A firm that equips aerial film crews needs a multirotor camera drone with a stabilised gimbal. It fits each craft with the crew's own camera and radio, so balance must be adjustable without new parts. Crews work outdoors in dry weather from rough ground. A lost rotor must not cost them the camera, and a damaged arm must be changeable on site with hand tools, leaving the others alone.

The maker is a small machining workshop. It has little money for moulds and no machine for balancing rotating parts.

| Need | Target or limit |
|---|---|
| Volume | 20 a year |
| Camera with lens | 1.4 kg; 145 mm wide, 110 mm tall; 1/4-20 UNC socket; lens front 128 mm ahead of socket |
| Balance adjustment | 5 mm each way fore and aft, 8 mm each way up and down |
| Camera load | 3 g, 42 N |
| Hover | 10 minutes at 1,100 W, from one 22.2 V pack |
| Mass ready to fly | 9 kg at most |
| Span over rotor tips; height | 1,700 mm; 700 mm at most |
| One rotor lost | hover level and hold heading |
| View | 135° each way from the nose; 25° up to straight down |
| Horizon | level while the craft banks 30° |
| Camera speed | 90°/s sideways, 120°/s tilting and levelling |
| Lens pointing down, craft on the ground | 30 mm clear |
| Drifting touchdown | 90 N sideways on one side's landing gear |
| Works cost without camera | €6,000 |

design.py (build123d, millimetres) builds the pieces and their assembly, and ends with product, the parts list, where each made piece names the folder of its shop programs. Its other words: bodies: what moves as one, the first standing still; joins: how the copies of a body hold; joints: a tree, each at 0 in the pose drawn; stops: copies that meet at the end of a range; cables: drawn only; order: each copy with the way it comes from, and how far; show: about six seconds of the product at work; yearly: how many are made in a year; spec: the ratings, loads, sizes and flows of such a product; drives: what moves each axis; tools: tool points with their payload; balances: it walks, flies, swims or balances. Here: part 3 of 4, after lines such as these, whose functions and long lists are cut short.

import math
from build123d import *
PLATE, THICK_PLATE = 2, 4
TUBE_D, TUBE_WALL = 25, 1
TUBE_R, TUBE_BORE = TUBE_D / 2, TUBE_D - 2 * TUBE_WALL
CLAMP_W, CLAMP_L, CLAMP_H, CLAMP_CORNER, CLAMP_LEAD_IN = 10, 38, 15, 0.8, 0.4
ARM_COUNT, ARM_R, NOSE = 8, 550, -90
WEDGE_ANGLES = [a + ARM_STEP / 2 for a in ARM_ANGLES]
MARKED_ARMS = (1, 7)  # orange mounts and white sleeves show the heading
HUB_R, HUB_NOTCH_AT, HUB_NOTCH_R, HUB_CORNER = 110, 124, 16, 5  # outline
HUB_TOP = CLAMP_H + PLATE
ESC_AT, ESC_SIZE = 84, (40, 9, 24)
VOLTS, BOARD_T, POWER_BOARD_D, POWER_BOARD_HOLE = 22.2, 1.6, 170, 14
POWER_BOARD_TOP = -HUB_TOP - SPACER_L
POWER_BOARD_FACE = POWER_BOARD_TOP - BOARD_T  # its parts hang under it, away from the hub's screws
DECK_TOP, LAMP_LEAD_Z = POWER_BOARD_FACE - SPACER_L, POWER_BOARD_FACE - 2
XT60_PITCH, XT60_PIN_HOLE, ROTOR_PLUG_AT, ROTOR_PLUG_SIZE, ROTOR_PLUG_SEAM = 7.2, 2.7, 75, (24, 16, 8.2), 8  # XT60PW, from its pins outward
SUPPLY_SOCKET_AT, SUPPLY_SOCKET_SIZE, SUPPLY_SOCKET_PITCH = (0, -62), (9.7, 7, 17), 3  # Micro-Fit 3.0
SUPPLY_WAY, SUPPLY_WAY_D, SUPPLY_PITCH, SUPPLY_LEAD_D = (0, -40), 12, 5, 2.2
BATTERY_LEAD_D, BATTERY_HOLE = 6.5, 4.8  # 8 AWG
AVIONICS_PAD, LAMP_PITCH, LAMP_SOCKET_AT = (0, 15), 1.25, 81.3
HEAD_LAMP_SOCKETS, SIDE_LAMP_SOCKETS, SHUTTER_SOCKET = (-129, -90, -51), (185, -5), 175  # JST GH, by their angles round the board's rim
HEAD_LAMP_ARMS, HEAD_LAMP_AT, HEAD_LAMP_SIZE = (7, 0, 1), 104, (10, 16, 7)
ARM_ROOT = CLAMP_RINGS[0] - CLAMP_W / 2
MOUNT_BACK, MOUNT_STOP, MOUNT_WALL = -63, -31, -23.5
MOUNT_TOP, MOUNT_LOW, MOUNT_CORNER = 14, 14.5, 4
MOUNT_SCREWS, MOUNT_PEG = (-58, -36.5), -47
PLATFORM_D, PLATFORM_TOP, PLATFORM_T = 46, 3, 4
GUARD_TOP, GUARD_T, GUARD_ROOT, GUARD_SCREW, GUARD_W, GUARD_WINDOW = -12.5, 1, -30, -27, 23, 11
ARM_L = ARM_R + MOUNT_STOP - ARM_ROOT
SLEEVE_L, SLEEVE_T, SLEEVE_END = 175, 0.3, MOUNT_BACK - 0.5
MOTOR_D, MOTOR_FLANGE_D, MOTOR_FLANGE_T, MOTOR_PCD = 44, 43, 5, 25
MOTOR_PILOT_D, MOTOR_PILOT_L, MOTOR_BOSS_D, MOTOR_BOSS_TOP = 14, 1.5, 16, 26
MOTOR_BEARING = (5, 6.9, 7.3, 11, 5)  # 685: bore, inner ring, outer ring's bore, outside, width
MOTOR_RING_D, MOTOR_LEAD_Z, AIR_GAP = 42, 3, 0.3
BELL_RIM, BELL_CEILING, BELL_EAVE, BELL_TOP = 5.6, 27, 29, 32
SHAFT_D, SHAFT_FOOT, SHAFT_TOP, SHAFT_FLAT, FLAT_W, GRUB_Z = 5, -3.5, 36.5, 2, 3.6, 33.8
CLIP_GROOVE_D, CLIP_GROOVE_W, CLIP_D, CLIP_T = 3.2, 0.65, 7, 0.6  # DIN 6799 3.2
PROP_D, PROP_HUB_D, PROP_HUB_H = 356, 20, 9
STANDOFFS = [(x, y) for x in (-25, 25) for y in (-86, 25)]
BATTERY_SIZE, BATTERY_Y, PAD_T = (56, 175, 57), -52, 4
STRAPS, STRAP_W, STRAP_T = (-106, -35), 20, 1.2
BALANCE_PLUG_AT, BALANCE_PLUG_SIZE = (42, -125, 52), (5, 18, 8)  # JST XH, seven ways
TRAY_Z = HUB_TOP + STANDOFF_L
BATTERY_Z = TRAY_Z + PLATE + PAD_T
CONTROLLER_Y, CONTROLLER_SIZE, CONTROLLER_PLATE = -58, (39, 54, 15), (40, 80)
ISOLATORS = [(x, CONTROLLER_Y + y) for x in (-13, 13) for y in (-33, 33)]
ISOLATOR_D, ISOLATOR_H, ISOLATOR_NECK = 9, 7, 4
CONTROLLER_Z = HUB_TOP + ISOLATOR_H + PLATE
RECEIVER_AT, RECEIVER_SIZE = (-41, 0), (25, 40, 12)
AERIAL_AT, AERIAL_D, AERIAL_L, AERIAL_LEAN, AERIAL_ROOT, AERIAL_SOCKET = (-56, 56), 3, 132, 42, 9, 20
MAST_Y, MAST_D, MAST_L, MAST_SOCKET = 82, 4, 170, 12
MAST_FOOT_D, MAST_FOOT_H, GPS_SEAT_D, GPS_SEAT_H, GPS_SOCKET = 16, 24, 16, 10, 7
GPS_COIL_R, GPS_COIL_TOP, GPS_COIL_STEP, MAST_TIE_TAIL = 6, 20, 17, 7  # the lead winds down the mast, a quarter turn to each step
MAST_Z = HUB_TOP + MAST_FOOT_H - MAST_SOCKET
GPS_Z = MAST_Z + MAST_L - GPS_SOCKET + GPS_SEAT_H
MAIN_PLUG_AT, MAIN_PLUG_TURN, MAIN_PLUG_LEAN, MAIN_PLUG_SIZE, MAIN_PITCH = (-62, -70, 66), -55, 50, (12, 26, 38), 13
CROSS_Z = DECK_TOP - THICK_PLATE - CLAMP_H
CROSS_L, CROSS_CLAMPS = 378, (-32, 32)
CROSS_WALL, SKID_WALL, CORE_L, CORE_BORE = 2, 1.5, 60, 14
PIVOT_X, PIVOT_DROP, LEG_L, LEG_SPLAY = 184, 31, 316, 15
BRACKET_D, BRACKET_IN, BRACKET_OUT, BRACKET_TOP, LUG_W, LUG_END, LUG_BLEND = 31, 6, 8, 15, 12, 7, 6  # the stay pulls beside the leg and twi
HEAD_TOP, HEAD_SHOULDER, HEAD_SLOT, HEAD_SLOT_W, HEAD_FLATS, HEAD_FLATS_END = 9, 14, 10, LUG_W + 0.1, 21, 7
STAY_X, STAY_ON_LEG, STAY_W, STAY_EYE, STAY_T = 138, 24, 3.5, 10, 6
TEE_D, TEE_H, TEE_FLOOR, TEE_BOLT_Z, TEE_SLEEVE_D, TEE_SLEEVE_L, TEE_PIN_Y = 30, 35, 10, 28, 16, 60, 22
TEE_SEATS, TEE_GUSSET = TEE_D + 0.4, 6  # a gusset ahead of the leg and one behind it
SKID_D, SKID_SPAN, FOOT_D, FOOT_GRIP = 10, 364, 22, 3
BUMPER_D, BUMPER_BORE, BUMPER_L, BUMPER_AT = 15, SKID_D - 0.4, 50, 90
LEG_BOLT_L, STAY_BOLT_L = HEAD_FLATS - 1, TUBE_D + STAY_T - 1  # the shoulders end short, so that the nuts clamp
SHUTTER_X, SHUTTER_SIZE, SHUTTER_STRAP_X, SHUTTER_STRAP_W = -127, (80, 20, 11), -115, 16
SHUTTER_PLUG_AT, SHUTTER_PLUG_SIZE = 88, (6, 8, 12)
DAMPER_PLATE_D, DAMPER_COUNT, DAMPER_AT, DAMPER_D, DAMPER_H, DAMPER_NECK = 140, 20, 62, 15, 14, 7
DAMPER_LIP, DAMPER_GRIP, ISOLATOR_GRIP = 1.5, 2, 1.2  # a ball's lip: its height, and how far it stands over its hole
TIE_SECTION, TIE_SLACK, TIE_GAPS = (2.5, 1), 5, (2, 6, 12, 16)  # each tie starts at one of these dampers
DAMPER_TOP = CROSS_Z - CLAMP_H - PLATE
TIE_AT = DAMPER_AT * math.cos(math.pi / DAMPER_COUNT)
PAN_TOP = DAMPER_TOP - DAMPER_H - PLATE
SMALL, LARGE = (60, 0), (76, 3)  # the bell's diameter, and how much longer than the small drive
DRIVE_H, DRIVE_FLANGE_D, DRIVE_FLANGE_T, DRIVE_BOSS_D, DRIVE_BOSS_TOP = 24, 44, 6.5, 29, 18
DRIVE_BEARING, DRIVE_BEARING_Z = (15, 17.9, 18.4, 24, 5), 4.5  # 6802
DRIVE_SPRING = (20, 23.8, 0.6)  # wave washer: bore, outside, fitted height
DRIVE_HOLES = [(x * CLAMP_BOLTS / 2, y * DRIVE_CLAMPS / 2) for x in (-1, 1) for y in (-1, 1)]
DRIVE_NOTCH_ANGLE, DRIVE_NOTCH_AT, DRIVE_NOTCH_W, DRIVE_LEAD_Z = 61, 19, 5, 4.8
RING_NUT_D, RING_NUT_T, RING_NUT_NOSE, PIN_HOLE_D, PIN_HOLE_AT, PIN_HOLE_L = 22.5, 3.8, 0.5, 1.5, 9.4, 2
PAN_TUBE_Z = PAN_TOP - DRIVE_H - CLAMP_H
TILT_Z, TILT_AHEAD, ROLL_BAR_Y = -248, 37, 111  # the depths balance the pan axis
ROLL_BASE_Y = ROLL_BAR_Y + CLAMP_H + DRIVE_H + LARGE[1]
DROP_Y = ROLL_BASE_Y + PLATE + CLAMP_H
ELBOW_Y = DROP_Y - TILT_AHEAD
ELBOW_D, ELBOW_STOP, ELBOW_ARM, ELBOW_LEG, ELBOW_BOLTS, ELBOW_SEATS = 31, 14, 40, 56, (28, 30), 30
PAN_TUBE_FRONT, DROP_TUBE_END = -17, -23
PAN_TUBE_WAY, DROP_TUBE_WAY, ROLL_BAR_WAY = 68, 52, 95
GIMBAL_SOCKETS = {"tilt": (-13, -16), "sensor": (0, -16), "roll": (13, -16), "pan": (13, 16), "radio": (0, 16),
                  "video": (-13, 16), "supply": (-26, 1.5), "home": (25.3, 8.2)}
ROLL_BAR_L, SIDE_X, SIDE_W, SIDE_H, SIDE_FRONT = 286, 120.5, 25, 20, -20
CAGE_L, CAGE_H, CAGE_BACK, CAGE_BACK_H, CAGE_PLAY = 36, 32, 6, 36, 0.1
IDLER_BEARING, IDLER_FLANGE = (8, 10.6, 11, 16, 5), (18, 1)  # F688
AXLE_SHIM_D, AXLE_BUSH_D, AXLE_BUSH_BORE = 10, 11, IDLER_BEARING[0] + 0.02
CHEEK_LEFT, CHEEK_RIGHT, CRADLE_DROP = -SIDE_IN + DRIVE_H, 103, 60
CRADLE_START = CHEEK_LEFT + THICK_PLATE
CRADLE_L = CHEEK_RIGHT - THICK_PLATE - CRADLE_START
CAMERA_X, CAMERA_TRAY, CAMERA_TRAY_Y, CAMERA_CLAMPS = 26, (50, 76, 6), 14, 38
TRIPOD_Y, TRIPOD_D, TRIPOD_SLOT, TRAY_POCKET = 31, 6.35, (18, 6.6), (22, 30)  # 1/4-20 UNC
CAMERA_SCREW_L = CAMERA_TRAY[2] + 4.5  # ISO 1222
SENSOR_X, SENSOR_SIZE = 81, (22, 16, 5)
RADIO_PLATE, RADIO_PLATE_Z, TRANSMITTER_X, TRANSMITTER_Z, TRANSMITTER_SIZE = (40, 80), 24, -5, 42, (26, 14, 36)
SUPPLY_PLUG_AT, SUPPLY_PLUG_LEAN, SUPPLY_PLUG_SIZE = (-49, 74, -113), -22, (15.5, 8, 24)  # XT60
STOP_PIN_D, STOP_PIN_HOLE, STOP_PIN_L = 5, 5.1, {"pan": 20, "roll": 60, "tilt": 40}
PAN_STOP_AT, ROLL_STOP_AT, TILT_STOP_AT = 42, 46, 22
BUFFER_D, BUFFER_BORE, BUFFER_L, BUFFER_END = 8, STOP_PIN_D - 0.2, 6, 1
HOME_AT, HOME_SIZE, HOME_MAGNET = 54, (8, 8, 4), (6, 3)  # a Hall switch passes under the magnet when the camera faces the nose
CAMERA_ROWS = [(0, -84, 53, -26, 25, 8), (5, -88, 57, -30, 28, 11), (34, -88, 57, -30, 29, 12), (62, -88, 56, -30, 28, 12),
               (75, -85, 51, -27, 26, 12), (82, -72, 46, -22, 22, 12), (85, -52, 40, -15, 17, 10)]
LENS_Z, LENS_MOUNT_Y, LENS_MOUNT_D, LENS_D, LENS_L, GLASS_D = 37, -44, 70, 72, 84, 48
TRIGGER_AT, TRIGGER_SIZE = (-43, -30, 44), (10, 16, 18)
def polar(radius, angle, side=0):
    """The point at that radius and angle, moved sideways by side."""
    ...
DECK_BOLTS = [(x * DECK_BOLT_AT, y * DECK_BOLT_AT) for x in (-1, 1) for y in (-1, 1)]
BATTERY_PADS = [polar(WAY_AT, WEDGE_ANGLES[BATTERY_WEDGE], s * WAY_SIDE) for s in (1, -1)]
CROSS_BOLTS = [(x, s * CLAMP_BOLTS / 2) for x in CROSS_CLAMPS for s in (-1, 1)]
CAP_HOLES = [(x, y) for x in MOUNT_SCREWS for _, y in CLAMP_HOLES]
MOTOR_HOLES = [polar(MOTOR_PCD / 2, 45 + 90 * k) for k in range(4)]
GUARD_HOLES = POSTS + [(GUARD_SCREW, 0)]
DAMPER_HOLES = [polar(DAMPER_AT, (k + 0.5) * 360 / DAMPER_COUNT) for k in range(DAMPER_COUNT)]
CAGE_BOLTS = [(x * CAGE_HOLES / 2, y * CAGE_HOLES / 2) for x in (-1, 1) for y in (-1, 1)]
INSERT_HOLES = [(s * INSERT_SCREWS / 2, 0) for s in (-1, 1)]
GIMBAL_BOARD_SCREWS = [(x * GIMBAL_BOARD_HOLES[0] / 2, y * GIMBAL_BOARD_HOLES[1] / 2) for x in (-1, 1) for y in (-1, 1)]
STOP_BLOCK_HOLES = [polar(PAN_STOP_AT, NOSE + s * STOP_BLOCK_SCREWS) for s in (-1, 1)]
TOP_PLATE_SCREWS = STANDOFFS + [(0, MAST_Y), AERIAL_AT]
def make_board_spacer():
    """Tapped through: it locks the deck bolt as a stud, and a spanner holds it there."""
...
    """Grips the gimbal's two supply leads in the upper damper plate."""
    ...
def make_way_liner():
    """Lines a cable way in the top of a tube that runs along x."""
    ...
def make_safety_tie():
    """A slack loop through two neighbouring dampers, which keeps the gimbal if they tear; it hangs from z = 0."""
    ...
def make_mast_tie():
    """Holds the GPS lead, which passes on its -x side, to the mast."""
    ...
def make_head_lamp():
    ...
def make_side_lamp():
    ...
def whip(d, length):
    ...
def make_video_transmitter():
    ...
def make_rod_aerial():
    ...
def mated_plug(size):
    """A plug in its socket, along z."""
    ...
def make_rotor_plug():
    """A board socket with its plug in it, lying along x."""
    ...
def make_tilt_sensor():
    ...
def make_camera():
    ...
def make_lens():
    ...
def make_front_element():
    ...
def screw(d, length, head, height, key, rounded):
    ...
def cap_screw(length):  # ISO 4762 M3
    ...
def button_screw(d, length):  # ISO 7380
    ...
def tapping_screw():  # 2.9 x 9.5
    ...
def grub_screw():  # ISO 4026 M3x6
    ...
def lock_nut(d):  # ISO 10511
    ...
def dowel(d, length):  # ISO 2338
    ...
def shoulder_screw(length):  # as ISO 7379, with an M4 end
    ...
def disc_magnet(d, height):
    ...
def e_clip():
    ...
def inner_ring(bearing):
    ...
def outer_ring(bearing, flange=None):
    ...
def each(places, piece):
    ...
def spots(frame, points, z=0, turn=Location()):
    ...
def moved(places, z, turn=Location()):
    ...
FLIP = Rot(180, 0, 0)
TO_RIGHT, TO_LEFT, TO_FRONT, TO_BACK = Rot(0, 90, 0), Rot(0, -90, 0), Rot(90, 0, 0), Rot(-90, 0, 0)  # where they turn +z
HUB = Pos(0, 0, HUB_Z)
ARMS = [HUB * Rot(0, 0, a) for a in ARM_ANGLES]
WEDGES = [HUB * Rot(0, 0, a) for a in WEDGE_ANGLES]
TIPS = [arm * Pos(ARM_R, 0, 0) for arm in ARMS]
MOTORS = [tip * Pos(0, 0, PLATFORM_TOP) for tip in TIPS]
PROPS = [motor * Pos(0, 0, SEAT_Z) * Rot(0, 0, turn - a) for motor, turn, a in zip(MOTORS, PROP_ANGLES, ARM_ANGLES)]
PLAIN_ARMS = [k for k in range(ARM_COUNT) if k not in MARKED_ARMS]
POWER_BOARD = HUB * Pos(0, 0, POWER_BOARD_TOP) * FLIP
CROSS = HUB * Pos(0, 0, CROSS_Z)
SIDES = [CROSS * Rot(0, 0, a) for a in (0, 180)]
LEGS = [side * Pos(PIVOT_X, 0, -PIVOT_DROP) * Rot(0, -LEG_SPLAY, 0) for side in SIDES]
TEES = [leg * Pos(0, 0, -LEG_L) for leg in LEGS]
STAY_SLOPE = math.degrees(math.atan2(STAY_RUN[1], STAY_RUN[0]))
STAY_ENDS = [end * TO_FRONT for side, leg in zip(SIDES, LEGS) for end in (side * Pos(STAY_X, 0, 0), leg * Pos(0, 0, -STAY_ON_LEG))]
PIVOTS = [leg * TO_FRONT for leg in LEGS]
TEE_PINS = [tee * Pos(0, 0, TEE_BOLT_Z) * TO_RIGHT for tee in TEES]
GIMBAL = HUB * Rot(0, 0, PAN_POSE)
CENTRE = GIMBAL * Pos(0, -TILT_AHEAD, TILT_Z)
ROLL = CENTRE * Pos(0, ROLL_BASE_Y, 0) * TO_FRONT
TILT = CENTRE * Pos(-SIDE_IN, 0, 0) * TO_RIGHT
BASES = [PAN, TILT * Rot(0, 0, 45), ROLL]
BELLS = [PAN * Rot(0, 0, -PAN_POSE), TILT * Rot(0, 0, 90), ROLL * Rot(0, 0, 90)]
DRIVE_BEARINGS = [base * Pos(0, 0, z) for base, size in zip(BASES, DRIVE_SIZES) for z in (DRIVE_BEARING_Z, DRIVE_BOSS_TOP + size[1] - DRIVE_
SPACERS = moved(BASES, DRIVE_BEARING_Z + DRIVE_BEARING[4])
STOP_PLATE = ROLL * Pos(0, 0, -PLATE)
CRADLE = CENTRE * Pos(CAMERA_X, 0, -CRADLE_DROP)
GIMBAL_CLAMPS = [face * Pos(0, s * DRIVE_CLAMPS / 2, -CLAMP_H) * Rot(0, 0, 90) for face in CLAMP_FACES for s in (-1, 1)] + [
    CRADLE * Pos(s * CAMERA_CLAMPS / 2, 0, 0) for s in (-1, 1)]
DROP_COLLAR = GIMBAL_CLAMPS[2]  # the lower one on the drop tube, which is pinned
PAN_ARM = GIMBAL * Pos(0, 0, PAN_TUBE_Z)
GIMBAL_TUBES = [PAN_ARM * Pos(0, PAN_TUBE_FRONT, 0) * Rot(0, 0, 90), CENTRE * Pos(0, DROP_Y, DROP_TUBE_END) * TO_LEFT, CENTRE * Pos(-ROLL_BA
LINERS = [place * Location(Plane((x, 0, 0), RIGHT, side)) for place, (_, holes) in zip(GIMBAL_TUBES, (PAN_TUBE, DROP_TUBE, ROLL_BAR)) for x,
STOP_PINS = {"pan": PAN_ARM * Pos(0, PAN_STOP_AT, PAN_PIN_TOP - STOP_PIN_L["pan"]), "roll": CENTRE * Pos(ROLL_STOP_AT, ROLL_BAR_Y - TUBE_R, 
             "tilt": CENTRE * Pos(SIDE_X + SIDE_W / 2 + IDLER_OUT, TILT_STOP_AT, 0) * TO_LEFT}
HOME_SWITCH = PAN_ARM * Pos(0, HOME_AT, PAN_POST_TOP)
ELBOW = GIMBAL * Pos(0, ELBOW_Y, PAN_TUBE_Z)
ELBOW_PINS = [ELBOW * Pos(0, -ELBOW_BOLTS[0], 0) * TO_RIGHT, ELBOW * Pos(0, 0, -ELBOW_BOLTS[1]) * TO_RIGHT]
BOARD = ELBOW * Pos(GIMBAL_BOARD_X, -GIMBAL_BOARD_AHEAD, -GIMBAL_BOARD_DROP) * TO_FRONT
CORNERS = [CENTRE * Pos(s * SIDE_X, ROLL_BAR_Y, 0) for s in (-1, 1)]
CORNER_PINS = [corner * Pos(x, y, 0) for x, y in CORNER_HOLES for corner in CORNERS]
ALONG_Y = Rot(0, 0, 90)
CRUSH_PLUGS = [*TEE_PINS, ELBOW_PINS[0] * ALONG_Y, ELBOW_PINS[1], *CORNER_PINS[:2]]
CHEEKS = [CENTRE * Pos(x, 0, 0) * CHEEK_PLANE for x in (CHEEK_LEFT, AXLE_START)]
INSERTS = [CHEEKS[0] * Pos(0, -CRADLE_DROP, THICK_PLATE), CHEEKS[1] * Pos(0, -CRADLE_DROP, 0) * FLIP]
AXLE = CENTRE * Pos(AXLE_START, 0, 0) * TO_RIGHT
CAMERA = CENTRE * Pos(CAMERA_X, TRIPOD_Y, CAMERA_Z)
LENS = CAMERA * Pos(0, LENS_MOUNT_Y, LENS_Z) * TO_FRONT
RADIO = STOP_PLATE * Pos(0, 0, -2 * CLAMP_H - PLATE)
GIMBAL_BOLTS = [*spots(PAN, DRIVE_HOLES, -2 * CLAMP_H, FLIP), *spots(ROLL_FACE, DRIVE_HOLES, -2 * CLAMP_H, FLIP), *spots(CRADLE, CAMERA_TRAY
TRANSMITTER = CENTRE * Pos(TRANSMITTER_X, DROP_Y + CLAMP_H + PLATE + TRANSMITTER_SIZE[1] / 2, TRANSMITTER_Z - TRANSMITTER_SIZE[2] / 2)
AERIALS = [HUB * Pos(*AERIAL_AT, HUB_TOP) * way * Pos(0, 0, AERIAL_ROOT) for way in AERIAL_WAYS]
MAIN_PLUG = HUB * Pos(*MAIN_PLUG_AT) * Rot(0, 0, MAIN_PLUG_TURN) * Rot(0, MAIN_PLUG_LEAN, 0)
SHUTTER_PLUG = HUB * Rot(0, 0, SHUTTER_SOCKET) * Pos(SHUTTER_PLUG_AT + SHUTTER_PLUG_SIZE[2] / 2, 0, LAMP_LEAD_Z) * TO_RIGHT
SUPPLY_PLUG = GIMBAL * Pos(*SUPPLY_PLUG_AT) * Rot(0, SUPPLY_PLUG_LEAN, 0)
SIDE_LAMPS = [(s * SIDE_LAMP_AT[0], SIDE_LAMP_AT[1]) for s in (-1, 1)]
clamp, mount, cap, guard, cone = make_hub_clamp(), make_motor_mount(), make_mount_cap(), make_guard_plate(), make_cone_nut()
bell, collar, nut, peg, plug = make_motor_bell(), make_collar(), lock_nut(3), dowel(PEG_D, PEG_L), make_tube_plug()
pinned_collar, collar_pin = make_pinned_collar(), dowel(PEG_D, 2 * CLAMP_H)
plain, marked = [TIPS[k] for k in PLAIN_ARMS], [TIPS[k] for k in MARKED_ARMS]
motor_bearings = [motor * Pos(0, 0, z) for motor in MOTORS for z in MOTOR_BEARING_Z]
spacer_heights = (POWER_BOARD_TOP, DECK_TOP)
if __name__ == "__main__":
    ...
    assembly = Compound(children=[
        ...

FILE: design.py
        *each([place for z in spacer_heights for place in spots(HUB, DECK_BOLTS, z)], make_board_spacer()),  # Board spacer
        POWER_BOARD * make_power_board(),  # Power board-1
        *each([wedge * Pos(ROTOR_PLUG_AT, 0, POWER_BOARD_FACE) * FLIP for wedge in WEDGES], make_rotor_plug()),  # Rotor plug
        HUB * Pos(*SUPPLY_SOCKET_AT, POWER_BOARD_FACE - SUPPLY_SOCKET_SIZE[2] / 2) * mated_plug(SUPPLY_SOCKET_SIZE),  # Supply plug-1
        HUB * Pos(0, 0, DECK_TOP - THICK_PLATE) * make_gear_deck(),  # Gear deck-1
        HUB * Pos(*SUPPLY_WAY, DAMPER_TOP) * make_cable_clamp(),  # Cable clamp-1
        *each(spots(HUB, DECK_BOLTS, DECK_TOP - THICK_PLATE, FLIP), nut),  # Deck nut
        *each([ARMS[k] * Pos(HEAD_LAMP_AT, 0, -HUB_TOP) for k in HEAD_LAMP_ARMS], make_head_lamp()),  # Head lamp
        *each(spots(HUB, SIDE_LAMPS, -CLAMP_H), make_side_lamp()),  # Side lamp

        *each([arm * Pos(ARM_ROOT, 0, 0) for arm in ARMS], make_arm_tube()),  # Arm tube
        *each([tip * Pos(SLEEVE_END, 0, 0) * TO_LEFT for tip in marked], sleeve(TUBE_D, TUBE_D + 2 * SLEEVE_T, SLEEVE_L)),  # Arm sleeve
        *each(plain, mount),  # Motor mount
        *each(marked, mount),  # Orange mount
        *each(plain, cap),  # Mount cap
        *each(marked, cap),  # Orange cap
        *each(moved(plain, GUARD_TOP - GUARD_T), guard),  # Guard plate
        *each(moved(marked, GUARD_TOP - GUARD_T), guard),  # Orange guard
        *each([tip * Pos(MOUNT_PEG, 0, -MOUNT_LOW) for tip in TIPS], peg),  # Mount peg
        *each([place for tip in TIPS for place in spots(tip, CAP_HOLES, MOUNT_TOP)], button_screw(3, 22)),  # Cap screw
        *each([place for tip in TIPS for place in spots(tip, GUARD_HOLES, GUARD_TOP - GUARD_T, FLIP)], button_screw(2.5, 6)),  # Guard screw
        *each([place for motor in MOTORS for place in spots(motor, MOTOR_HOLES, -PLATFORM_T, FLIP)], button_screw(3, 8)),  # Motor screw

        *each(MOTORS, make_motor_base()),  # Motor base
        *each(MOTORS, make_motor_stator()),  # Motor stator
        *each(motor_bearings, outer_ring(MOTOR_BEARING)),  # Motor bearing outer ring
        *each(motor_bearings, inner_ring(MOTOR_BEARING)),  # Motor bearing inner ring
        *each(MOTORS[0::2], bell),  # Right-hand motor bell
        *each(MOTORS[1::2], bell),  # Left-hand motor bell
        *each(MOTORS, make_motor_magnets()),  # Motor magnet ring
        *each(MOTORS, make_motor_shaft()),  # Motor shaft
        *each(moved(MOTORS, MOTOR_BOSS_TOP), sleeve(SHAFT_D + 0.1, CLIP_D, BELL_CEILING - MOTOR_BOSS_TOP)),  # Motor spring
        *each(moved(MOTORS, CLIP_Z), e_clip()),  # Motor clip
        *each([motor * Pos(SHAFT_FLAT + 6, 0, GRUB_Z) * TO_RIGHT for motor in MOTORS], grub_screw()),  # Grub screw
        *each(PROPS[0::2], make_propeller(1)),  # Left-turning propeller
        *each(PROPS[1::2], make_propeller(-1)),  # Right-turning propeller
        *each(moved(PROPS[0::2], PROP_HUB_H), cone),  # Right-hand cone nut
        *each(moved(PROPS[1::2], PROP_HUB_H), cone),  # Left-hand cone nut

        *each(spots(HUB, STANDOFFS, HUB_TOP), make_standoff()),  # Standoff
        *each(spots(HUB, TOP_PLATE_SCREWS[:-1], CLAMP_H, FLIP), button_screw(3, 8)),  # Top plate screw
        HUB * Pos(0, 0, TRAY_Z) * make_battery_tray(),  # Battery tray-1
        *each(spots(HUB, STANDOFFS, TRAY_Z + PLATE), button_screw(3, 8)),  # Tray screw
        HUB * Pos(0, 0, TRAY_Z + PLATE) * make_battery_pad(),  # Battery pad-1
        HUB * Pos(0, BATTERY_Y, BATTERY_Z) * make_battery(),  # Battery-1
        *each([HUB * Pos(0, y, TRAY_Z) for y in STRAPS], make_battery_strap()),  # Battery strap
        MAIN_PLUG * mated_plug(MAIN_PLUG_SIZE),  # Battery plug-1
        HUB * Pos(*BALANCE_PLUG_AT) * case(BALANCE_PLUG_SIZE, 0.5, 0.4),  # Balance plug-1
        *each(spots(HUB, ISOLATORS, HUB_TOP), rubber_ball(ISOLATOR_D, ISOLATOR_H, ISOLATOR_NECK, ISOLATOR_GRIP)),  # Isolator
        HUB * Pos(0, 0, CONTROLLER_Z - PLATE) * make_controller_plate(),  # Controller plate-1
        HUB * Pos(0, CONTROLLER_Y, CONTROLLER_Z) * case(CONTROLLER_SIZE),  # Flight controller-1
        HUB * Pos(*RECEIVER_AT, HUB_TOP) * case(RECEIVER_SIZE, 3, 2),  # Receiver-1
        HUB * Pos(*AERIAL_AT, HUB_TOP) * make_aerial_holder(),  # Aerial holder-1
        HUB * Pos(*AERIAL_AT, CLAMP_H) * FLIP * tapping_screw(),  # Holder screw-1
        *each(AERIALS, whip(AERIAL_D, AERIAL_L)),  # Whip aerial
        HUB * Pos(0, MAST_Y, HUB_TOP) * make_mast_foot(),  # Mast foot-1
        HUB * Pos(0, MAST_Y, MAST_Z) * make_mast(),  # Mast-1
        HUB * Pos(0, MAST_Y, GPS_Z - GPS_SEAT_H) * make_gps_seat(),  # GPS seat-1
        HUB * Pos(0, MAST_Y, GPS_Z) * make_gps(),  # GPS-1
        HUB * Pos(0, MAST_Y, GPS_Z - GPS_COIL_TOP - 2 * GPS_COIL_STEP) * make_mast_tie(),  # Mast tie-1

        CROSS * Pos(-CROSS_L / 2, 0, 0) * make_cross_tube(),  # Cross tube-1

        *each([side * Pos(CROSS_L / 2, 0, 0) * TO_LEFT for side in SIDES], make_cross_core()),  # Cross core
        *each([CROSS * Pos(x, 0, 0) for x in CROSS_CLAMPS], pinned_collar),  # Gear collar
        *each([CROSS * Pos(x, 0, -CLAMP_H) for x in CROSS_CLAMPS], collar_pin),  # Gear pin
        *each(spots(HUB, CROSS_BOLTS, DECK_TOP), cap_screw(45)),  # Gear bolt
        *each(spots(HUB, CROSS_BOLTS, DAMPER_TOP, FLIP), nut),  # Gear nut
        *each([side * Pos(PIVOT_X, 0, 0) for side in SIDES], make_leg_bracket()),  # Leg bracket
        *each([side * Pos(PIVOT_X, 0, BRACKET_TOP) for side in SIDES], button_screw(4, 35)),  # Bracket screw
        *each(LEGS, make_leg_head()),  # Leg head
        *each(moved(PIVOTS, HEAD_FLATS / 2), shoulder_screw(LEG_BOLT_L)),  # Leg bolt
        *each(moved(PIVOTS, -HEAD_FLATS / 2, FLIP), lock_nut(4)),  # Leg nut
        *each(moved(LEGS, -HEAD_SHOULDER, TO_RIGHT), make_leg_tube()),  # Leg tube
        *each([side * Pos(STAY_X, -TUBE_R, 0) * TO_FRONT * Rot(0, 0, -STAY_SLOPE) for side in SIDES], make_stay()),  # Stay
        *each(moved(STAY_ENDS, TUBE_R + STAY_T), shoulder_screw(STAY_BOLT_L)),  # Stay bolt
        *each(moved(STAY_ENDS, -TUBE_R, FLIP), lock_nut(4)),  # Stay nut
        *each(TEES, make_tee()),  # Tee
        *each(moved(TEE_PINS, TEE_SEATS / 2), button_screw(3, 35)),  # Tee bolt
        *each(moved(TEE_PINS, -TEE_SEATS / 2, FLIP), nut),  # Tee nut
        *each([tee * Rot(0, 0, 90) * Pos(-SKID_TUBE[0] / 2, 0, 0) for tee in TEES], make_skid()),  # Skid
        *each([tee * Pos((TEE_SLEEVE_D + 1) / 2, TEE_PIN_Y, 0) * TO_RIGHT for tee in TEES], button_screw(3, 22)),  # Skid bolt
        *each([tee * Pos(-(TEE_SLEEVE_D + 1) / 2, TEE_PIN_Y, 0) * TO_LEFT for tee in TEES], nut),  # Skid nut
        *each([tee * turn * Pos(0, 0, BUMPER_AT - BUMPER_L / 2) for tee in TEES for turn in (TO_FRONT, TO_BACK)], make_skid_bumper()),  # Skid bumper
        *each([tee * turn * Pos(0, 0, SKID_SPAN / 2) for tee in TEES for turn in (TO_FRONT, TO_BACK)], make_ball_foot()),  # Ball foot
        CROSS * Pos(SHUTTER_X, 0, -TUBE_R) * FLIP * case(SHUTTER_SIZE),  # Shutter unit-1
        CROSS * Pos(SHUTTER_STRAP_X, 0, 0) * make_shutter_strap(),  # Shutter strap-1
        SHUTTER_PLUG * mated_plug(SHUTTER_PLUG_SIZE),  # Shutter plug-1

        HUB * Pos(0, 0, DAMPER_TOP) * make_upper_damper_plate(),  # Upper damper plate-1
        *each(spots(HUB, DAMPER_HOLES, DAMPER_TOP - DAMPER_H), rubber_ball(DAMPER_D, DAMPER_H, DAMPER_NECK, DAMPER_GRIP)),  # Damper
        *each([HUB * Rot(0, 0, (k + 1) * 360 / DAMPER_COUNT) * Pos(TIE_AT, 0, DAMPER_TOP + PLATE + DAMPER_LIP) for k in TIE_GAPS], make_safety_tie()),  # Safety tie
        HUB * Pos(0, 0, PAN_TOP) * make_lower_damper_plate(),  # Lower damper plate-1
        *each(spots(HUB, DRIVE_HOLES, PAN_TOP + PLATE), button_screw(3, 8)),  # Pan screw
        HUB * Pos(0, 0, PAN_TOP) * make_pan_stop(),  # Pan stop-1
        *each(spots(HUB, STOP_BLOCK_HOLES, PAN_TOP + PLATE), tapping_screw()),  # Stop screw
        HUB * Pos(0, HOME_AT, PAN_TOP) * FLIP * disc_magnet(*HOME_MAGNET),  # Home magnet-1
        *each(BASES[:2], make_drive_base()),  # Drive base
        *each(BASES[:2], make_drive_stator(SMALL)),  # Drive stator
        *each(BELLS[:2], make_drive_bell()),  # Drive bell
        *each(BELLS[:2], make_drive_magnets(SMALL)),  # Drive magnet ring
        *each(BELLS[:2], make_drive_spindle()),  # Drive spindle
        *each(SPACERS[:2], make_drive_spacer()),  # Drive spacer
        BASES[2] * make_roll_base(),  # Roll base-1
        BASES[2] * make_drive_stator(LARGE),  # Roll stator-1
        BELLS[2] * make_roll_bell(),  # Roll bell-1
        BELLS[2] * make_drive_magnets(LARGE),  # Roll magnet ring-1
        BELLS[2] * make_roll_spindle(),  # Roll spindle-1
        SPACERS[2] * make_roll_spacer(),  # Roll spacer-1
        *each(DRIVE_BEARINGS, outer_ring(DRIVE_BEARING)),  # Drive bearing outer ring
        *each(DRIVE_BEARINGS, inner_ring(DRIVE_BEARING)),  # Drive bearing inner ring
        *each(moved(DRIVE_BEARINGS[1::2], -DRIVE_SPRING[2]), sleeve(*DRIVE_SPRING)),  # Drive spring
        *each(moved(BELLS, DRIVE_BEARING_Z - RING_NUT_T), make_ring_nut()),  # Ring nut

        *each([place for place in GIMBAL_CLAMPS if place is not DROP_COLLAR], collar),  # Gimbal collar
        DROP_COLLAR * pinned_collar,  # Drop collar-1
        DROP_COLLAR * Pos(0, 0, -CLAMP_H) * collar_pin,  # Drop pin-1
        *each(GIMBAL_BOLTS, button_screw(3, 35)),  # Gimbal bolt
        GIMBAL_TUBES[0] * make_pan_tube(),  # Pan tube-1
        *each(LINERS, make_way_liner()),  # Way liner
        PAN_ARM * make_pan_post(),  # Pan post-1
        HOME_SWITCH * case(HOME_SIZE, 1, 0.5),  # Home switch-1
        STOP_PINS["pan"] * dowel(STOP_PIN_D, STOP_PIN_L["pan"]),  # Pan stop pin-1
        STOP_PINS["roll"] * dowel(STOP_PIN_D, STOP_PIN_L["roll"]),  # Roll stop pin-1
        STOP_PINS["tilt"] * dowel(STOP_PIN_D, STOP_PIN_L["tilt"]),  # Tilt stop pin-1
        *each([pin * Pos(0, 0, STOP_PIN_L[name] - BUFFER_END - BUFFER_L) for name, pin in STOP_PINS.items()], make_stop_buffer()),  # Stop buffer
        STOP_PLATE * make_roll_stop_plate(),  # Roll stop plate-1
        ELBOW * make_elbow(),  # Elbow-1
        *each(moved(ELBOW_PINS, ELBOW_SEATS / 2), button_screw(3, 35)),  # Elbow bolt
        *each(moved(ELBOW_PINS, -ELBOW_SEATS / 2, FLIP), nut),  # Elbow nut
        GIMBAL_TUBES[1] * make_drop_tube(),  # Drop tube-1
        BOARD * make_gimbal_board(),  # Gimbal board-1
        *each(spots(BOARD, GIMBAL_BOARD_SCREWS, BOARD_T), tapping_screw()),  # Board screw
        RADIO * make_radio_plate(),  # Radio plate-1
        *each(spots(RADIO, DRIVE_HOLES, 0, FLIP), cap_screw(40)),  # Radio bolt
        TRANSMITTER * make_video_transmitter(),  # Video transmitter-1
        TRANSMITTER * FLIP * make_rod_aerial(),  # Rod aerial-1
        SUPPLY_PLUG * mated_plug(SUPPLY_PLUG_SIZE),  # Gimbal plug-1
        GIMBAL * Pos(0, PAN_TUBE_FRONT, PAN_TUBE_Z) * TO_FRONT * plug,  # Tube plug-1
        CENTRE * Pos(0, DROP_Y, DROP_TUBE_END) * FLIP * plug,  # Tube plug-2
        *each([CENTRE * Pos(0, ROLL_BAR_Y, 0) * turn * Pos(0, 0, ROLL_BAR_L / 2) for turn in (TO_LEFT, TO_RIGHT)], plug),  # Tube plug

        GIMBAL_TUBES[2] * make_roll_bar(),  # Roll bar-1
        *each(CORNERS, make_corner()),  # Corner
        *each(moved(CORNER_PINS, CORNER_SEATS / 2), button_screw(3, 35)),  # Corner bolt
        *each(moved(CORNER_PINS, -CORNER_SEATS / 2, FLIP), nut),  # Corner nut
        *each([CENTRE * Pos(s * SIDE_X, SIDE_FRONT, 0) * Rot(0, 0, 90) for s in (-1, 1)], make_side_tube()),  # Side tube
        CENTRE * Pos(-SIDE_X, SIDE_FRONT, 0) * TO_FRONT * make_side_plug(),  # Side plug-1
        *each(CRUSH_PLUGS, make_crush_plug()),  # Crush plug
        *each(moved(CORNER_PINS[2:], 0, ALONG_Y), make_side_crush_plug()),  # Side crush plug
        TILT * make_tilt_cage(),  # Tilt cage-1
        *each(spots(TILT, CAGE_BOLTS, -SIDE_W - CAGE_BACK, FLIP), button_screw(3, 35)),  # Cage bolt
        CENTRE * Pos(SIDE_X, 0, 0) * make_idler_block(),  # Idler block-1
        CENTRE * Pos(IDLER_FACE, 0, 0) * TO_RIGHT * make_axle_bush(),  # Axle bush-1
        AXLE * make_tilt_axle(),  # Tilt axle-1
        AXLE * inner_ring(IDLER_BEARING),  # Idler bearing inner ring-1
        AXLE * outer_ring(IDLER_BEARING, IDLER_FLANGE),  # Idler bearing outer ring-1
        AXLE * Pos(0, 0, IDLER_BEARING[4]) * sleeve(IDLER_BEARING[0] + 0.1, AXLE_SHIM_D, IDLER_FACE - AXLE_START - IDLER_BEARING[4]),  # Axle shim-1
        CENTRE * Pos(IDLER_SEAT, 0, 0) * TO_RIGHT * lock_nut(5),  # Axle nut-1

        CHEEKS[0] * make_drive_cheek(),  # Drive cheek-1
        CHEEKS[1] * make_idler_cheek(),  # Idler cheek-1
        *each(spots(CHEEKS[0], DRIVE_HOLES, THICK_PLATE), button_screw(3, 10)),  # Tilt screw
        CENTRE * Pos(CRADLE_START, 0, -CRADLE_DROP) * make_cradle_tube(),  # Cradle tube-1
        *each(INSERTS, make_cradle_insert()),  # Cradle insert
        *each([place for insert in INSERTS for place in spots(insert, INSERT_HOLES, -THICK_PLATE, FLIP)], button_screw(3, 10)),  # Cradle screw
        CRADLE * Pos(0, 0, CLAMP_H) * make_camera_tray(),  # Camera tray-1
        CENTRE * Pos(SENSOR_X, 0, -CRADLE_DROP) * make_tilt_sensor(),  # Tilt sensor-1
        CAMERA * make_camera(),  # Camera-1
        LENS * make_lens(),  # Lens-1
        LENS * Pos(0, 0, LENS_L - 14) * make_front_element(),  # Front element-1
        CAMERA * Pos(0, 0, -CAMERA_TRAY[2]) * FLIP * screw(TRIPOD_D, CAMERA_SCREW_L, 12, 3.5, 4, False),  # Camera screw-1
        CAMERA * Pos(*TRIGGER_AT) * TO_FRONT * case((TRIGGER_SIZE[0], TRIGGER_SIZE[2], TRIGGER_SIZE[1]), 3, 2),  # Shutter trigger-1
    ])


# ---------------------------------------------------------------- cables

def lead(d, finish, *runs):
    """A cable through corner points, each run given as (body, frame, points); corners are rounded to just over three diameters."""
    corners = [(body, (frame * Pos(*point)).position) for body, frame, points in runs for point in points]
    ways = [(b - a).normalized() for (_, a), (_, b) in zip(corners, corners[1:])]
    through = [(*corners[0], ways[0])]
    for (body, corner), before, after in zip(corners[1:], ways, ways[1:]):
        reach = 3.15 * d * math.tan(math.radians(before.get_angle(after)) / 2)
        through += [(body, corner - before * reach, before), (body, corner + after * reach, after)]
    through.append((*corners[-1], ways[-1]))
    return {"d": d, "finish": finish, "through": [[body, [round(v, 2) for v in point], [round(v, 3) for v in way]] for body, point, way in through]}


RED, BLACK, WHITE, YELLOW = "#c0281e rubber", "black rubber", "white rubber", "#d8b020 rubber"
POLES, PHASES = ((1, RED), (-1, BLACK)), ((-1, BLACK), (0, YELLOW), (1, RED))
ESC_IN, ESC_OUT = ESC_AT - ESC_SIZE[0] / 2, ESC_AT + ESC_SIZE[0] / 2
CONTROLLER_BACK = CONTROLLER_Y + CONTROLLER_SIZE[1] / 2
RECEIVER_Z = HUB_TOP + 7


def rotor_leads(k):
    arm, wedge, loop, rise = ARMS[k], WEDGES[k], HUB_R + 3, 14
    z, low, end = PLATFORM_TOP + MOTOR_LEAD_Z, POWER_BOARD_FACE - ROTOR_PLUG_SIZE[2] / 2, ROTOR_PLUG_AT + ROTOR_PLUG_SIZE[0]
    phases = [lead(2.2, finish, ("frame", arm, [(ARM_R - MOTOR_FLANGE_D / 2 + 1, 2.3 * s, z), (ARM_R + MOUNT_BACK, 2.3 * s, z), (HUB_R, 0, 2.6 * s - 4), (40, 0, 2.6 * s - 4)]),
                   ("frame", wedge, [(40, 0, 2.6 * s - 4), (ESC_IN, 0, 2.6 * s - 4)])) for s, finish in PHASES]
    supply = [lead(2.6, finish, ("frame", wedge, [(ESC_OUT, -2.5 * s, -4), (loop, -2.5 * s, -4), (loop, -s * XT60_PITCH / 2, low), (end, -s * XT60_PITCH / 2, low)])) for s, finish in POLES]
    x, y = polar(rise, WEDGE_ANGLES[k])
    plug_z = CONTROLLER_Z + (5 if y < 0 else 9)
    throttle = lead(1.6, WHITE, ("frame", wedge, [(ESC_IN, 0, 5), (rise, 0, 5)]), ("frame", HUB, [(x, y, plug_z), (x, CONTROLLER_BACK, plug_z)]))
    return phases + supply + [throttle]


def battery_leads():
    half, side, front = MAIN_PLUG_SIZE[2] / 2, -BATTERY_SIZE[0] / 2, BATTERY_Y - BATTERY_SIZE[1] / 2
    for (s, finish), way in zip(POLES, BATTERY_PADS):
        y = -s * MAIN_PITCH / 2
        yield lead(BATTERY_LEAD_D, finish, ("frame", HUB, [(side, front + 13, BATTERY_Z + 24 - 5 * s), (side - 15 - s, front + 18, BATTERY_Z + 27 - 5 * s)]),
                   ("frame", MAIN_PLUG, [(0, y, half + 14), (0, y, half)]))
        yield lead(BATTERY_LEAD_D, finish, ("frame", MAIN_PLUG, [(0, y, -half), (0, y, -half - 14)]), ("frame", HUB, [(*way, HUB_TOP + 13), (*way, POWER_BOARD_TOP)]))
    x, y, z = BALANCE_PLUG_AT
    yield lead(2.4, RED, ("frame", HUB, [(-side, y, BATTERY_Z + 30), (x, y, BATTERY_Z + 24), (x, y, z + BALANCE_PLUG_SIZE[2])]))


def into_rim(angle, side=0):
    """The last two points of a lead that ends in a socket on the power board's rim."""
    return "frame", HUB, [(*polar(LAMP_SOCKET_AT + out, angle, side), LAMP_LEAD_Z) for out in (8, 1)]


def lamp_leads():
    z = -HUB_TOP - HEAD_LAMP_SIZE[2] / 2
    for s, finish in POLES:
        y, back = s * LAMP_PITCH / 2, HEAD_LAMP_AT - HEAD_LAMP_SIZE[0] / 2
        for k, angle in zip(HEAD_LAMP_ARMS, HEAD_LAMP_SOCKETS):
            yield lead(1.2, finish, ("frame", ARMS[k], [(back, y, z), (back - 4, y, z)]), into_rim(angle, y))
        for (x, lamp_y), angle in zip(SIDE_LAMPS, SIDE_LAMP_SOCKETS):
            out, at = math.copysign(1, x), lamp_y + y * math.copysign(1, x)
            yield lead(1.2, finish, ("frame", HUB, [(x + out * 4.85, at, -10), (x + out * 10, at, -10), (x + out * 10, at, LAMP_LEAD_Z)]), into_rim(angle, y))


def deck_leads():
    x, y = RECEIVER_AT
    l, plug_z = RECEIVER_SIZE[1] / 2, CONTROLLER_Z + 12
    coil = [(polar(GPS_COIL_R, 90 * k)[0], MAST_Y + polar(GPS_COIL_R, 90 * k)[1], GPS_Z - GPS_COIL_TOP - GPS_COIL_STEP * k) for k in range(8)]
    shutter_z = CROSS_Z - TUBE_R - SHUTTER_SIZE[2] / 2
    yield lead(2.4, BLACK, ("frame", HUB, [(*AVIONICS_PAD, POWER_BOARD_TOP), (*AVIONICS_PAD, plug_z), (0, CONTROLLER_BACK, plug_z)]))
    yield lead(2.4, BLACK, ("frame", HUB, [(12, MAST_Y, GPS_Z), (12, MAST_Y, GPS_Z - 9), *coil, (0, MAST_Y - 10, plug_z), (17, 40, plug_z), (17, CONTROLLER_BACK, plug_z)]))
    yield lead(1.6, WHITE, ("frame", HUB, [(x, y - l, RECEIVER_Z), (x, -40, RECEIVER_Z + 2), (-CONTROLLER_SIZE[0] / 2, -40, CONTROLLER_Z + 6)]))
    yield lead(1.4, RED, ("frame", HUB, [(*polar(r, SHUTTER_SOCKET), LAMP_LEAD_Z) for r in (LAMP_SOCKET_AT + 1, SHUTTER_PLUG_AT)]))
    yield lead(1.4, RED, ("frame", SHUTTER_PLUG, [(0, 0, SHUTTER_PLUG_SIZE[2] / 2 + out) for out in (0, 6)]),
               ("frame", HUB, [(-101, -17, CROSS_Z + 15), (-101, -17, shutter_z), (-101, -SHUTTER_SIZE[1] / 2, shutter_z)]))
    for aerial, s in zip(AERIALS, (-1, 1)):
        yield lead(1.1, BLACK, ("frame", aerial, [(0, -AERIAL_D / 2, 16), (0, -16, 16)]), ("frame", HUB, [(x + 6 * s, y + l + 8, RECEIVER_Z), (x + 6 * s, y + l, RECEIVER_Z)]))
    # The shutter wire's bight lets it lie over the pan arm at full pan and tilt
    yield lead(1, RED, ("frame", HUB, [(-102, 0, CROSS_Z - TUBE_R - SHUTTER_SIZE[2]), (-103, -4, -110)]),
               ("tilt", CENTRE, [(-96, -60, 95), (-104, -70, 64), (-129, 20, 51), (-100, 20, 43), (-70, -36, 58), (-58, -32, 40), (-26, -32, 44), (-17, -8, 28), (-17, -8, 14)]))


def socket(name, out, along=0, side=0):
    """The first two points of a lead that leaves a socket of the gimbal board."""
    x, y = GIMBAL_SOCKETS[name]
    return "pan", BOARD, [(x + along, y + side, BOARD_T), (x + along, y + side, BOARD_T + out)]


def into_stator(body, base, start, core):
    return body, base, [(*polar(r, DRIVE_NOTCH_ANGLE, 1.2 * core), DRIVE_LEAD_Z) for r in (start, DRIVE_FLANGE_D / 2)]


def gimbal_leads():
    half, bypass = SUPPLY_PLUG_SIZE[2] / 2, TUBE_R + 4.5
    (x, y), way_y, between = SUPPLY_SOCKET_AT, SUPPLY_WAY[1], DAMPER_TOP - 8.2
    for s, finish in POLES:  # down the pan's axis, where the pair only twists; a short bight from the pan tube carries the gimbal plug
        pole, top, bight = -s * XT60_PITCH / 2, POWER_BOARD_FACE - SUPPLY_SOCKET_SIZE[2], SUPPLY_PLUG_AT[1] - 1.2 * s
        yield lead(SUPPLY_LEAD_D, finish, ("frame", HUB, [(x + s * SUPPLY_SOCKET_PITCH / 2, y, top), (x + s * SUPPLY_SOCKET_PITCH / 2, y, CROSS_Z), (s * SUPPLY_PITCH / 2, way_y, CROSS_Z),
                                                          (s * SUPPLY_PITCH / 2, way_y, between), (1.2 * s, -1, between)]),
                   ("pan", PAN_ARM, [(1.2 * s, -1, -1), (1.2 * s, PAN_TUBE_WAY - 1, -1), (1.2 * s, PAN_TUBE_WAY - 1, -23 - 1.2 * s), (-23 + 1.2 * s, bight, -23 - 1.2 * s),
                                     (-23 + 1.2 * s, bight, 32 + 1.2 * s)]), ("pan", SUPPLY_PLUG, [(pole, 0, half + 17 + 2 * s), (pole, 0, half)]))
        body, frame, points = socket("supply", 26, side=s * SUPPLY_PITCH / 2)
        yield lead(SUPPLY_LEAD_D, finish, ("pan", SUPPLY_PLUG, [(pole, 0, -half), (pole, 0, -half - 30 + 3 * s)]), (body, frame, points[::-1]))
    body, frame, points = socket("radio", 12)
    yield lead(1.6, WHITE, ("frame", HUB, [(RECEIVER_AT[0] + RECEIVER_SIZE[0] / 2, 0, RECEIVER_Z), (0, 0, RECEIVER_Z), (0, 0, DECK_TOP + 4), (0, bypass, DECK_TOP - 5),
                                           (0, bypass, DAMPER_TOP + 4), (0, 2, DAMPER_TOP - 8)]),
               ("pan", PAN_ARM, [(0, 2, 2), (0, PAN_TUBE_WAY + 2, 2), (0, PAN_TUBE_WAY + 2, -21)]), (body, frame, points[::-1]))
    yield lead(1.4, YELLOW, socket("home", 16), ("pan", HOME_SWITCH, [(18, 8, -14), (14, 0, HOME_SIZE[2] / 2), (HOME_SIZE[0] / 2, 0, HOME_SIZE[2] / 2)]))
    yield lead(1.6, RED, socket("video", 9), ("pan", GIMBAL, [(-28, ELBOW_Y - 33, PAN_TUBE_Z - 21), (-28, ELBOW_Y + 26, PAN_TUBE_Z - 30)]),
               ("pan", TRANSMITTER, [(-8, 0, TRANSMITTER_SIZE[2] + 14), (-8, 0, TRANSMITTER_SIZE[2])]))

    def through_roll(x, shift=0):
        return "pan", CENTRE, [(x + shift, y + shift, z + shift) for y, z in ((DROP_Y - 35, DROP_TUBE_WAY), (DROP_Y, DROP_TUBE_WAY), (DROP_Y, 1))]

    for core, finish in PHASES:
        d = 0.8 * core
        yield lead(1.1, finish, socket("pan", 22, 2 * core), ("pan", GIMBAL, [(24 + 1.2 * core, 46, PAN_TOP - DRIVE_H + DRIVE_LEAD_Z)]), into_stator("pan", BASES[0], 34, -core))
        yield lead(1.1, finish, socket("roll", 11, 2 * core), ("pan", CENTRE, [(28 + 1.2 * core, ROLL_BASE_Y - 20, 50)]), into_stator("pan", BASES[2], 56, -core))
        bar = [(x + d, y + d, 1 + d) for x, y in ((-1.8, ROLL_BAR_Y), (-ROLL_BAR_WAY, ROLL_BAR_Y), (-ROLL_BAR_WAY, ROLL_BAR_Y - 28))]
        yield lead(1.1, finish, socket("tilt", 10, 2 * core), through_roll(-1.8, d), ("roll", CENTRE, bar), into_stator("roll", BASES[1], 44, core))
    sensor_z = TUBE_R + SENSOR_SIZE[2] / 2 - CRADLE_DROP  # its lead passes in front of the cheek, clear of the side tube at full tilt
    yield lead(2, RED, socket("sensor", 10), through_roll(1.4),
               ("roll", CENTRE, [(1.4, ROLL_BAR_Y, 1), (ROLL_STOP_AT, ROLL_BAR_Y, 5), (ROLL_BAR_WAY, ROLL_BAR_Y, 1), (ROLL_BAR_WAY, ROLL_BAR_Y - 20, 1),
                                 (ROLL_BAR_WAY + 2, ROLL_BAR_Y - 20, 22), (130, ROLL_BAR_Y - 22, 22), (130, 14, 19), (145, 0, 18)]),
               ("tilt", CENTRE, [(145, -10, -28), (116, -22, -57), (SENSOR_X, -22, sensor_z), (SENSOR_X, -SENSOR_SIZE[1] / 2, sensor_z)]))
    yield lead(1.6, WHITE, ("pan", TRANSMITTER, [(TRANSMITTER_SIZE[0] / 2, 0, 26), (32, 0, 26)]),
               ("pan", CENTRE, [(27, DROP_Y - 22, DROP_TUBE_WAY - 2), (0, DROP_Y - 22, DROP_TUBE_WAY - 2), (0, DROP_Y - 2, DROP_TUBE_WAY - 2), (0, DROP_Y - 2, -1.6)]),
               ("roll", CENTRE, [(0, ROLL_BAR_Y, -1.6), (ROLL_STOP_AT, ROLL_BAR_Y, -5), (ROLL_BAR_WAY, ROLL_BAR_Y, -1.6), (ROLL_BAR_WAY, ROLL_BAR_Y - 22.5, -1.6),
                                 (ROLL_BAR_WAY + 2, ROLL_BAR_Y - 22.5, 20), (116, ROLL_BAR_Y - 26, 20), (116, -4, 20)]),
               ("tilt", CENTRE, [(100, -22, 26), (92, -14, -8), (93, 12, -14), (CAMERA_X + CAMERA_ROWS[1][2], 12, -14)]))


# ---------------------------------------------------------------- order of assembly

def some(piece, count=1, k=0):
    """The names of the k-th set of count copies."""
    return [f"{piece}-{k * count + i + 1}" for i in range(count)]


def one(piece, k=0):
    return f"{piece}-{k + 1}"

def put(copies, way=UP, travel=40, frame=HUB):
    """A step: the copies come from that way of the frame."""
    heading = (frame * Pos(*way)).position - frame.position
    return {"put": [copies] if isinstance(copies, str) else copies, "from": [round(v, 5) for v in heading], "travel": travel}


def aside(name, first, *steps):
    return {"group": name, "steps": [{"put": [first]}, *steps]}


def tip_piece(k, plain, orange):
    return one(orange, MARKED_ARMS.index(k)) if k in MARKED_ARMS else one(plain, PLAIN_ARMS.index(k))


MOUNTS, CAPS, GUARDS = ([tip_piece(k, *names) for k in range(ARM_COUNT)] for names in (("Motor mount", "Orange mount"), ("Mount cap", "Orange cap"), ("Guard plate", "Orange guard")))
ARM_CLAMPS = some("Nose clamp", 2) + some("Hub clamp", 2 * ARM_COUNT - 2)
COLLARS = some("Gimbal collar", 2) + ["Drop collar-1"] + some("Gimbal collar", 7)[2:]
PROPELLERS = [one(("Left-turning propeller", "Right-turning propeller")[k % 2], k // 2) for k in range(ARM_COUNT)]
HANDS = ("Right-hand", "Left-hand")  # of the studs' threads, so that each propeller's drag tightens its nut
MOTOR_BELLS, CONES = ([one(f"{HANDS[k % 2]} {piece}", k // 2) for k in range(ARM_COUNT)] for piece in ("motor bell", "cone nut"))
DRIVE_PARTS = [{part: one(f"{kind} {part}", k) for part in ("base", "stator", "bell", "magnet ring", "spindle", "spacer")} for kind, k in (("Drive", 0), ("Drive", 1), ("Roll", 0))]


def bearing(kind, k):
    return [one(f"{kind} bearing outer ring", k), one(f"{kind} bearing inner ring", k)]


def arm_steps(k):
    """A motor is built on its bell, whose propeller seat stands on the anvil. A sleeve pushes each bearing onto the shaft by its inner ring,
    and the outer rings slide into their bonded seats, so that no force passes the balls. A guide bush in the lower seat, while that is
    still empty, keeps the stator off the magnets."""
    sleeved = [put(one("Arm sleeve", MARKED_ARMS.index(k)), LEFT, ARM_L + 20, ARMS[k])] if k in MARKED_ARMS else []
    return [
        aside(f"bell {k + 1}", MOTOR_BELLS[k], put(one("Motor magnet ring", k), DOWN, 25), put(one("Motor shaft", k), DOWN, 35),
              put(one("Grub screw", k), RIGHT, 20, ARMS[k]), put(one("Motor spring", k), DOWN, 35), put(bearing("Motor", 2 * k + 1), DOWN, 35)),
        aside(f"stator {k + 1}", one("Motor base", k), put(one("Motor stator", k), UP, 30)),
        aside(f"motor {k + 1}", f"@bell {k + 1}", put(f"@stator {k + 1}", DOWN, 35), put(bearing("Motor", 2 * k), DOWN, 10), put(one("Motor clip", k), LEFT, 25, ARMS[k])),
        aside(f"arm {k + 1}", MOUNTS[k], put(one("Mount peg", k), DOWN, 10), put(f"@motor {k + 1}", UP, 25), put(some("Motor screw", 4, k), DOWN, 25),
              put(GUARDS[k], DOWN, 10), put(some("Guard screw", 3, k), DOWN, 10), put(one("Arm tube", k), UP, 30), put(CAPS[k], UP, 20),
              put(some("Cap screw", 4, k), UP, 25), *sleeved)]


def drive_steps(k, name):
    parts, frame = DRIVE_PARTS[k], BASES[k]
    return [
        aside(f"{name} bell", parts["bell"], put(parts["magnet ring"], DOWN, 20, frame), put(parts["spindle"], UP, 30, frame)),
        aside(f"{name} drive", parts["base"], put(bearing("Drive", 2 * k), DOWN, 15, frame), put(parts["spacer"], UP, 15, frame), put(one("Drive spring", k), UP, 10, frame),
              put(bearing("Drive", 2 * k + 1), UP, 10, frame), put(parts["stator"], UP, 25, frame), put(f"@{name} bell", UP, 30, frame), put(one("Ring nut", k), DOWN, 10, frame))]


def leg_steps(k):
    tee, leg, side = TEES[k], LEGS[k], SIDES[k]
    return [
        aside(f"leg tube {k + 1}", one("Leg tube", k), put(one("Crush plug", k), DOWN, 35, leg), put(one("Leg head", k), UP, 45, leg)),
        aside(f"leg {k + 1}", one("Tee", k), put(one("Skid", k), FRONT, 230, tee), put(one("Skid bolt", k), RIGHT, 30, tee), put(one("Skid nut", k), LEFT, 10, tee),
              *[put(one(piece, 2 * k + j), way, travel, tee) for piece, travel in (("Skid bumper", 130), ("Ball foot", 20)) for j, way in enumerate((FRONT, BACK))],
              put(f"@leg tube {k + 1}", UP, 30, leg), put(one("Tee bolt", k), RIGHT, 40, tee), put(one("Tee nut", k), LEFT, 10, tee)),
        put(one("Cross core", k), RIGHT, CORE_L + 5, side), put(one("Leg bracket", k), RIGHT, 20, side), put(one("Bracket screw", k), UP, 40), put(f"@leg {k + 1}", DOWN, 25, leg),
        put(one("Leg bolt", k), FRONT, 35, side), put(one("Leg nut", k), BACK, 15, side), put(one("Stay", k), FRONT, 15, side),
        put(some("Stay bolt", 2, k), FRONT, 40, side), put(some("Stay nut", 2, k), BACK, 15, side)]


def collars(k, way, travel):
    """Two collars slide onto a tube from one end, the farther one first."""
    frame = GIMBAL_CLAMPS[2 * k]
    pair = COLLARS[2 * k:2 * k + 2]
    ahead = (frame.inverse() * GIMBAL_CLAMPS[2 * k + 1]).position.dot(Vector(way)) > 0
    return [put(collar, way, travel, frame) for collar in (pair if ahead else pair[::-1])]


def liners(first, count):
    return [put(one("Way liner", k), UP, 10, LINERS[k]) for k in range(first, first + count)]


def stop_pin(name, k):
    """The pin goes in from the end that takes its buffer."""
    return [put(f"{name.capitalize()} stop pin-1", UP, STOP_PIN_L[name] + 5, STOP_PINS[name]), put(one("Stop buffer", k), UP, 10, STOP_PINS[name])]


CAMERA_PARTS = ["Camera-1", "Lens-1", "Front element-1"]
LEG_STEPS = [leg_steps(k) for k in range(2)]
ORDER = [
    *[step for k in range(ARM_COUNT) for step in arm_steps(k)],
    aside("top deck", "Top plate-1", put(some("Standoff", 4)), put("Mast foot-1"), put(some("Top plate screw", 5), DOWN, 15), put("Aerial holder-1"), put("Holder screw-1", DOWN, 15),
          put(some("Isolator", 4), UP, 10), put(some("Way grommet", 2, 1), UP, 10)),
    *[aside(f"inner clamp {k + 1}", ARM_CLAMPS[2 * k], put(one("Hub peg", k), DOWN, 10)) for k in range(ARM_COUNT)],
    aside("power board", "Power board-1", put(some("Rotor plug", ARM_COUNT), DOWN, 15), put("Supply plug-1", DOWN, 15)),
    {"put": ["Bottom plate-1"]}, put(some("Way grommet", 2), UP, 10), put(some("Deck bolt", 4)), put(some("Board spacer", 4), DOWN),
    *[step for k in range(ARM_COUNT) for step in (put(f"@inner clamp {k + 1}"), put(ARM_CLAMPS[2 * k + 1]), put(some("Hub screw", 4, k), DOWN, 15))],
    put(some("Side lamp", 2)), put("@top deck"),
    *[step for k in range(ARM_COUNT) for step in (put(f"@arm {k + 1}", RIGHT, 65, ARMS[k]), put(some("Hub bolt", 4, k), UP, 30))],
    *[put(one("Speed controller", k), RIGHT, 55, WEDGES[k]) for k in range(ARM_COUNT)], put(some("Head lamp", 3), DOWN, 15),
    put("@power board", DOWN, 30), put(some("Board spacer", 4, 1), DOWN, 25),
    *LEG_STEPS[0][:2], *LEG_STEPS[1][:2],
    aside("landing gear", "Cross tube-1", put("Gear collar-1", LEFT, CROSS_L / 2), put("Gear collar-2", RIGHT, CROSS_L / 2), put(some("Gear pin", 2), UP, 35),
          *LEG_STEPS[0][2:], *LEG_STEPS[1][2:], put("Gear deck-1"), put("Upper damper plate-1", DOWN, 20), put(some("Gear bolt", 4), UP, 50), put(some("Gear nut", 4), DOWN, 15),
          put("Cable clamp-1", DOWN, 10)),
    put("@landing gear", DOWN, 20), put(some("Deck nut", 4), DOWN, 15),
    put("Shutter unit-1", DOWN, 20), {"put": ["Shutter strap-1"], "in_place": "tied"}, put("Shutter plug-1", LEFT, 20),
    put("Controller plate-1"), put("Flight controller-1"), put("Receiver-1"), put("Battery tray-1"), put(some("Tray screw", 4)), put("Battery pad-1"),
    put("Mast-1"), put("GPS seat-1"), put("GPS-1"), {"put": ["Mast tie-1"], "in_place": "tied"},
    *[put(one("Whip aerial", k), UP, 20, AERIALS[k]) for k in range(2)],
    *drive_steps(0, "pan"), *drive_steps(1, "tilt"), *drive_steps(2, "roll"),
    aside("cradle", "Cradle tube-1", put("Cradle insert-1", LEFT, 20, CENTRE), put("Cradle insert-2", RIGHT, 20, CENTRE), *collars(3, LEFT, CRADLE_L), put("Tilt sensor-1"),
          put("Camera tray-1"), put(some("Gimbal bolt", 4, 2), DOWN)),
    aside("tilt side", "Drive cheek-1", put("@tilt drive", LEFT, 20, CENTRE), put(some("Tilt screw", 4), RIGHT, 15, CENTRE), put("@cradle", RIGHT, 20, CENTRE),
          put(some("Cradle screw", 2), LEFT, 20, CENTRE), put("Idler cheek-1", RIGHT, 20, CENTRE), put(some("Cradle screw", 2, 1), RIGHT, 20, CENTRE),
          put(bearing("Idler", 0), RIGHT, 15, CENTRE), put("Tilt axle-1", LEFT, 50, CENTRE), put("Axle shim-1", RIGHT, 45, CENTRE)),
    *[aside(f"side tube {k + 1}", one("Side tube", k), put(one("Side crush plug", k), BACK, 30, CENTRE)) for k in range(2)],
    *[aside(f"side arm {k + 1}", one("Corner", k), put(f"@side tube {k + 1}", FRONT, 35, CENTRE), put(one("Corner bolt", 2 + k), UP, 40),
            put(one("Corner nut", 2 + k), DOWN, 15), *end)
      for k, end in enumerate(([put("Side plug-1", FRONT, 45, CENTRE)], [put("Idler block-1", FRONT, 55, CENTRE), put("Axle bush-1", LEFT, 35, CENTRE), *stop_pin("tilt", 2)]))],
    aside("yoke", "Roll bar-1", put("Crush plug-5", LEFT, 35, CENTRE), put("Crush plug-6", RIGHT, 35, CENTRE), *collars(2, LEFT, ROLL_BAR_L), *liners(4, 3), *stop_pin("roll", 1),
          put("@side arm 1", LEFT, 45, CENTRE), put("Corner bolt-1"), put("Corner nut-1", DOWN, 15), put("@tilt side", RIGHT, 20, CENTRE),
          put("Tilt cage-1", LEFT, 35, CENTRE), put(some("Cage bolt", 4), LEFT, 40, CENTRE), put("@side arm 2", RIGHT, 45, CENTRE), put("Corner bolt-2"), put("Corner nut-2", DOWN, 15),
          put("Axle nut-1", RIGHT, 15, CENTRE), put("Tube plug-3", LEFT, 15, CENTRE), put("Tube plug-4", RIGHT, 15, CENTRE)),
    aside("pan tube", "Pan tube-1", put("Crush plug-3", BACK, 30, GIMBAL)), aside("drop tube", "Drop tube-1", put("Crush plug-4", UP, 30)),
    aside("pan arm", "Elbow-1", put("@pan tube", FRONT, 35, GIMBAL), put("@drop tube", DOWN, 50), put(some("Elbow bolt", 2), RIGHT, 45, GIMBAL), put(some("Elbow nut", 2), LEFT, 15, GIMBAL),
          put("Pan post-1", FRONT, 80, GIMBAL), *stop_pin("pan", 0), put("Home switch-1", UP, 10), *collars(0, LEFT, 45), *collars(1, LEFT, 45), put("Drop pin-1", BACK, 35, GIMBAL),
          *liners(0, 4), put("Tube plug-1", FRONT, 15, GIMBAL), put("Tube plug-2", DOWN, 15),
          put("Gimbal board-1", FRONT, 15, GIMBAL), put(some("Board screw", 4), FRONT, 15, GIMBAL)),
    aside("roll frame", "@yoke", put("@roll drive", DOWN, 20, ROLL), put(some("Gimbal bolt", 4, 1), UP, 40, ROLL)),
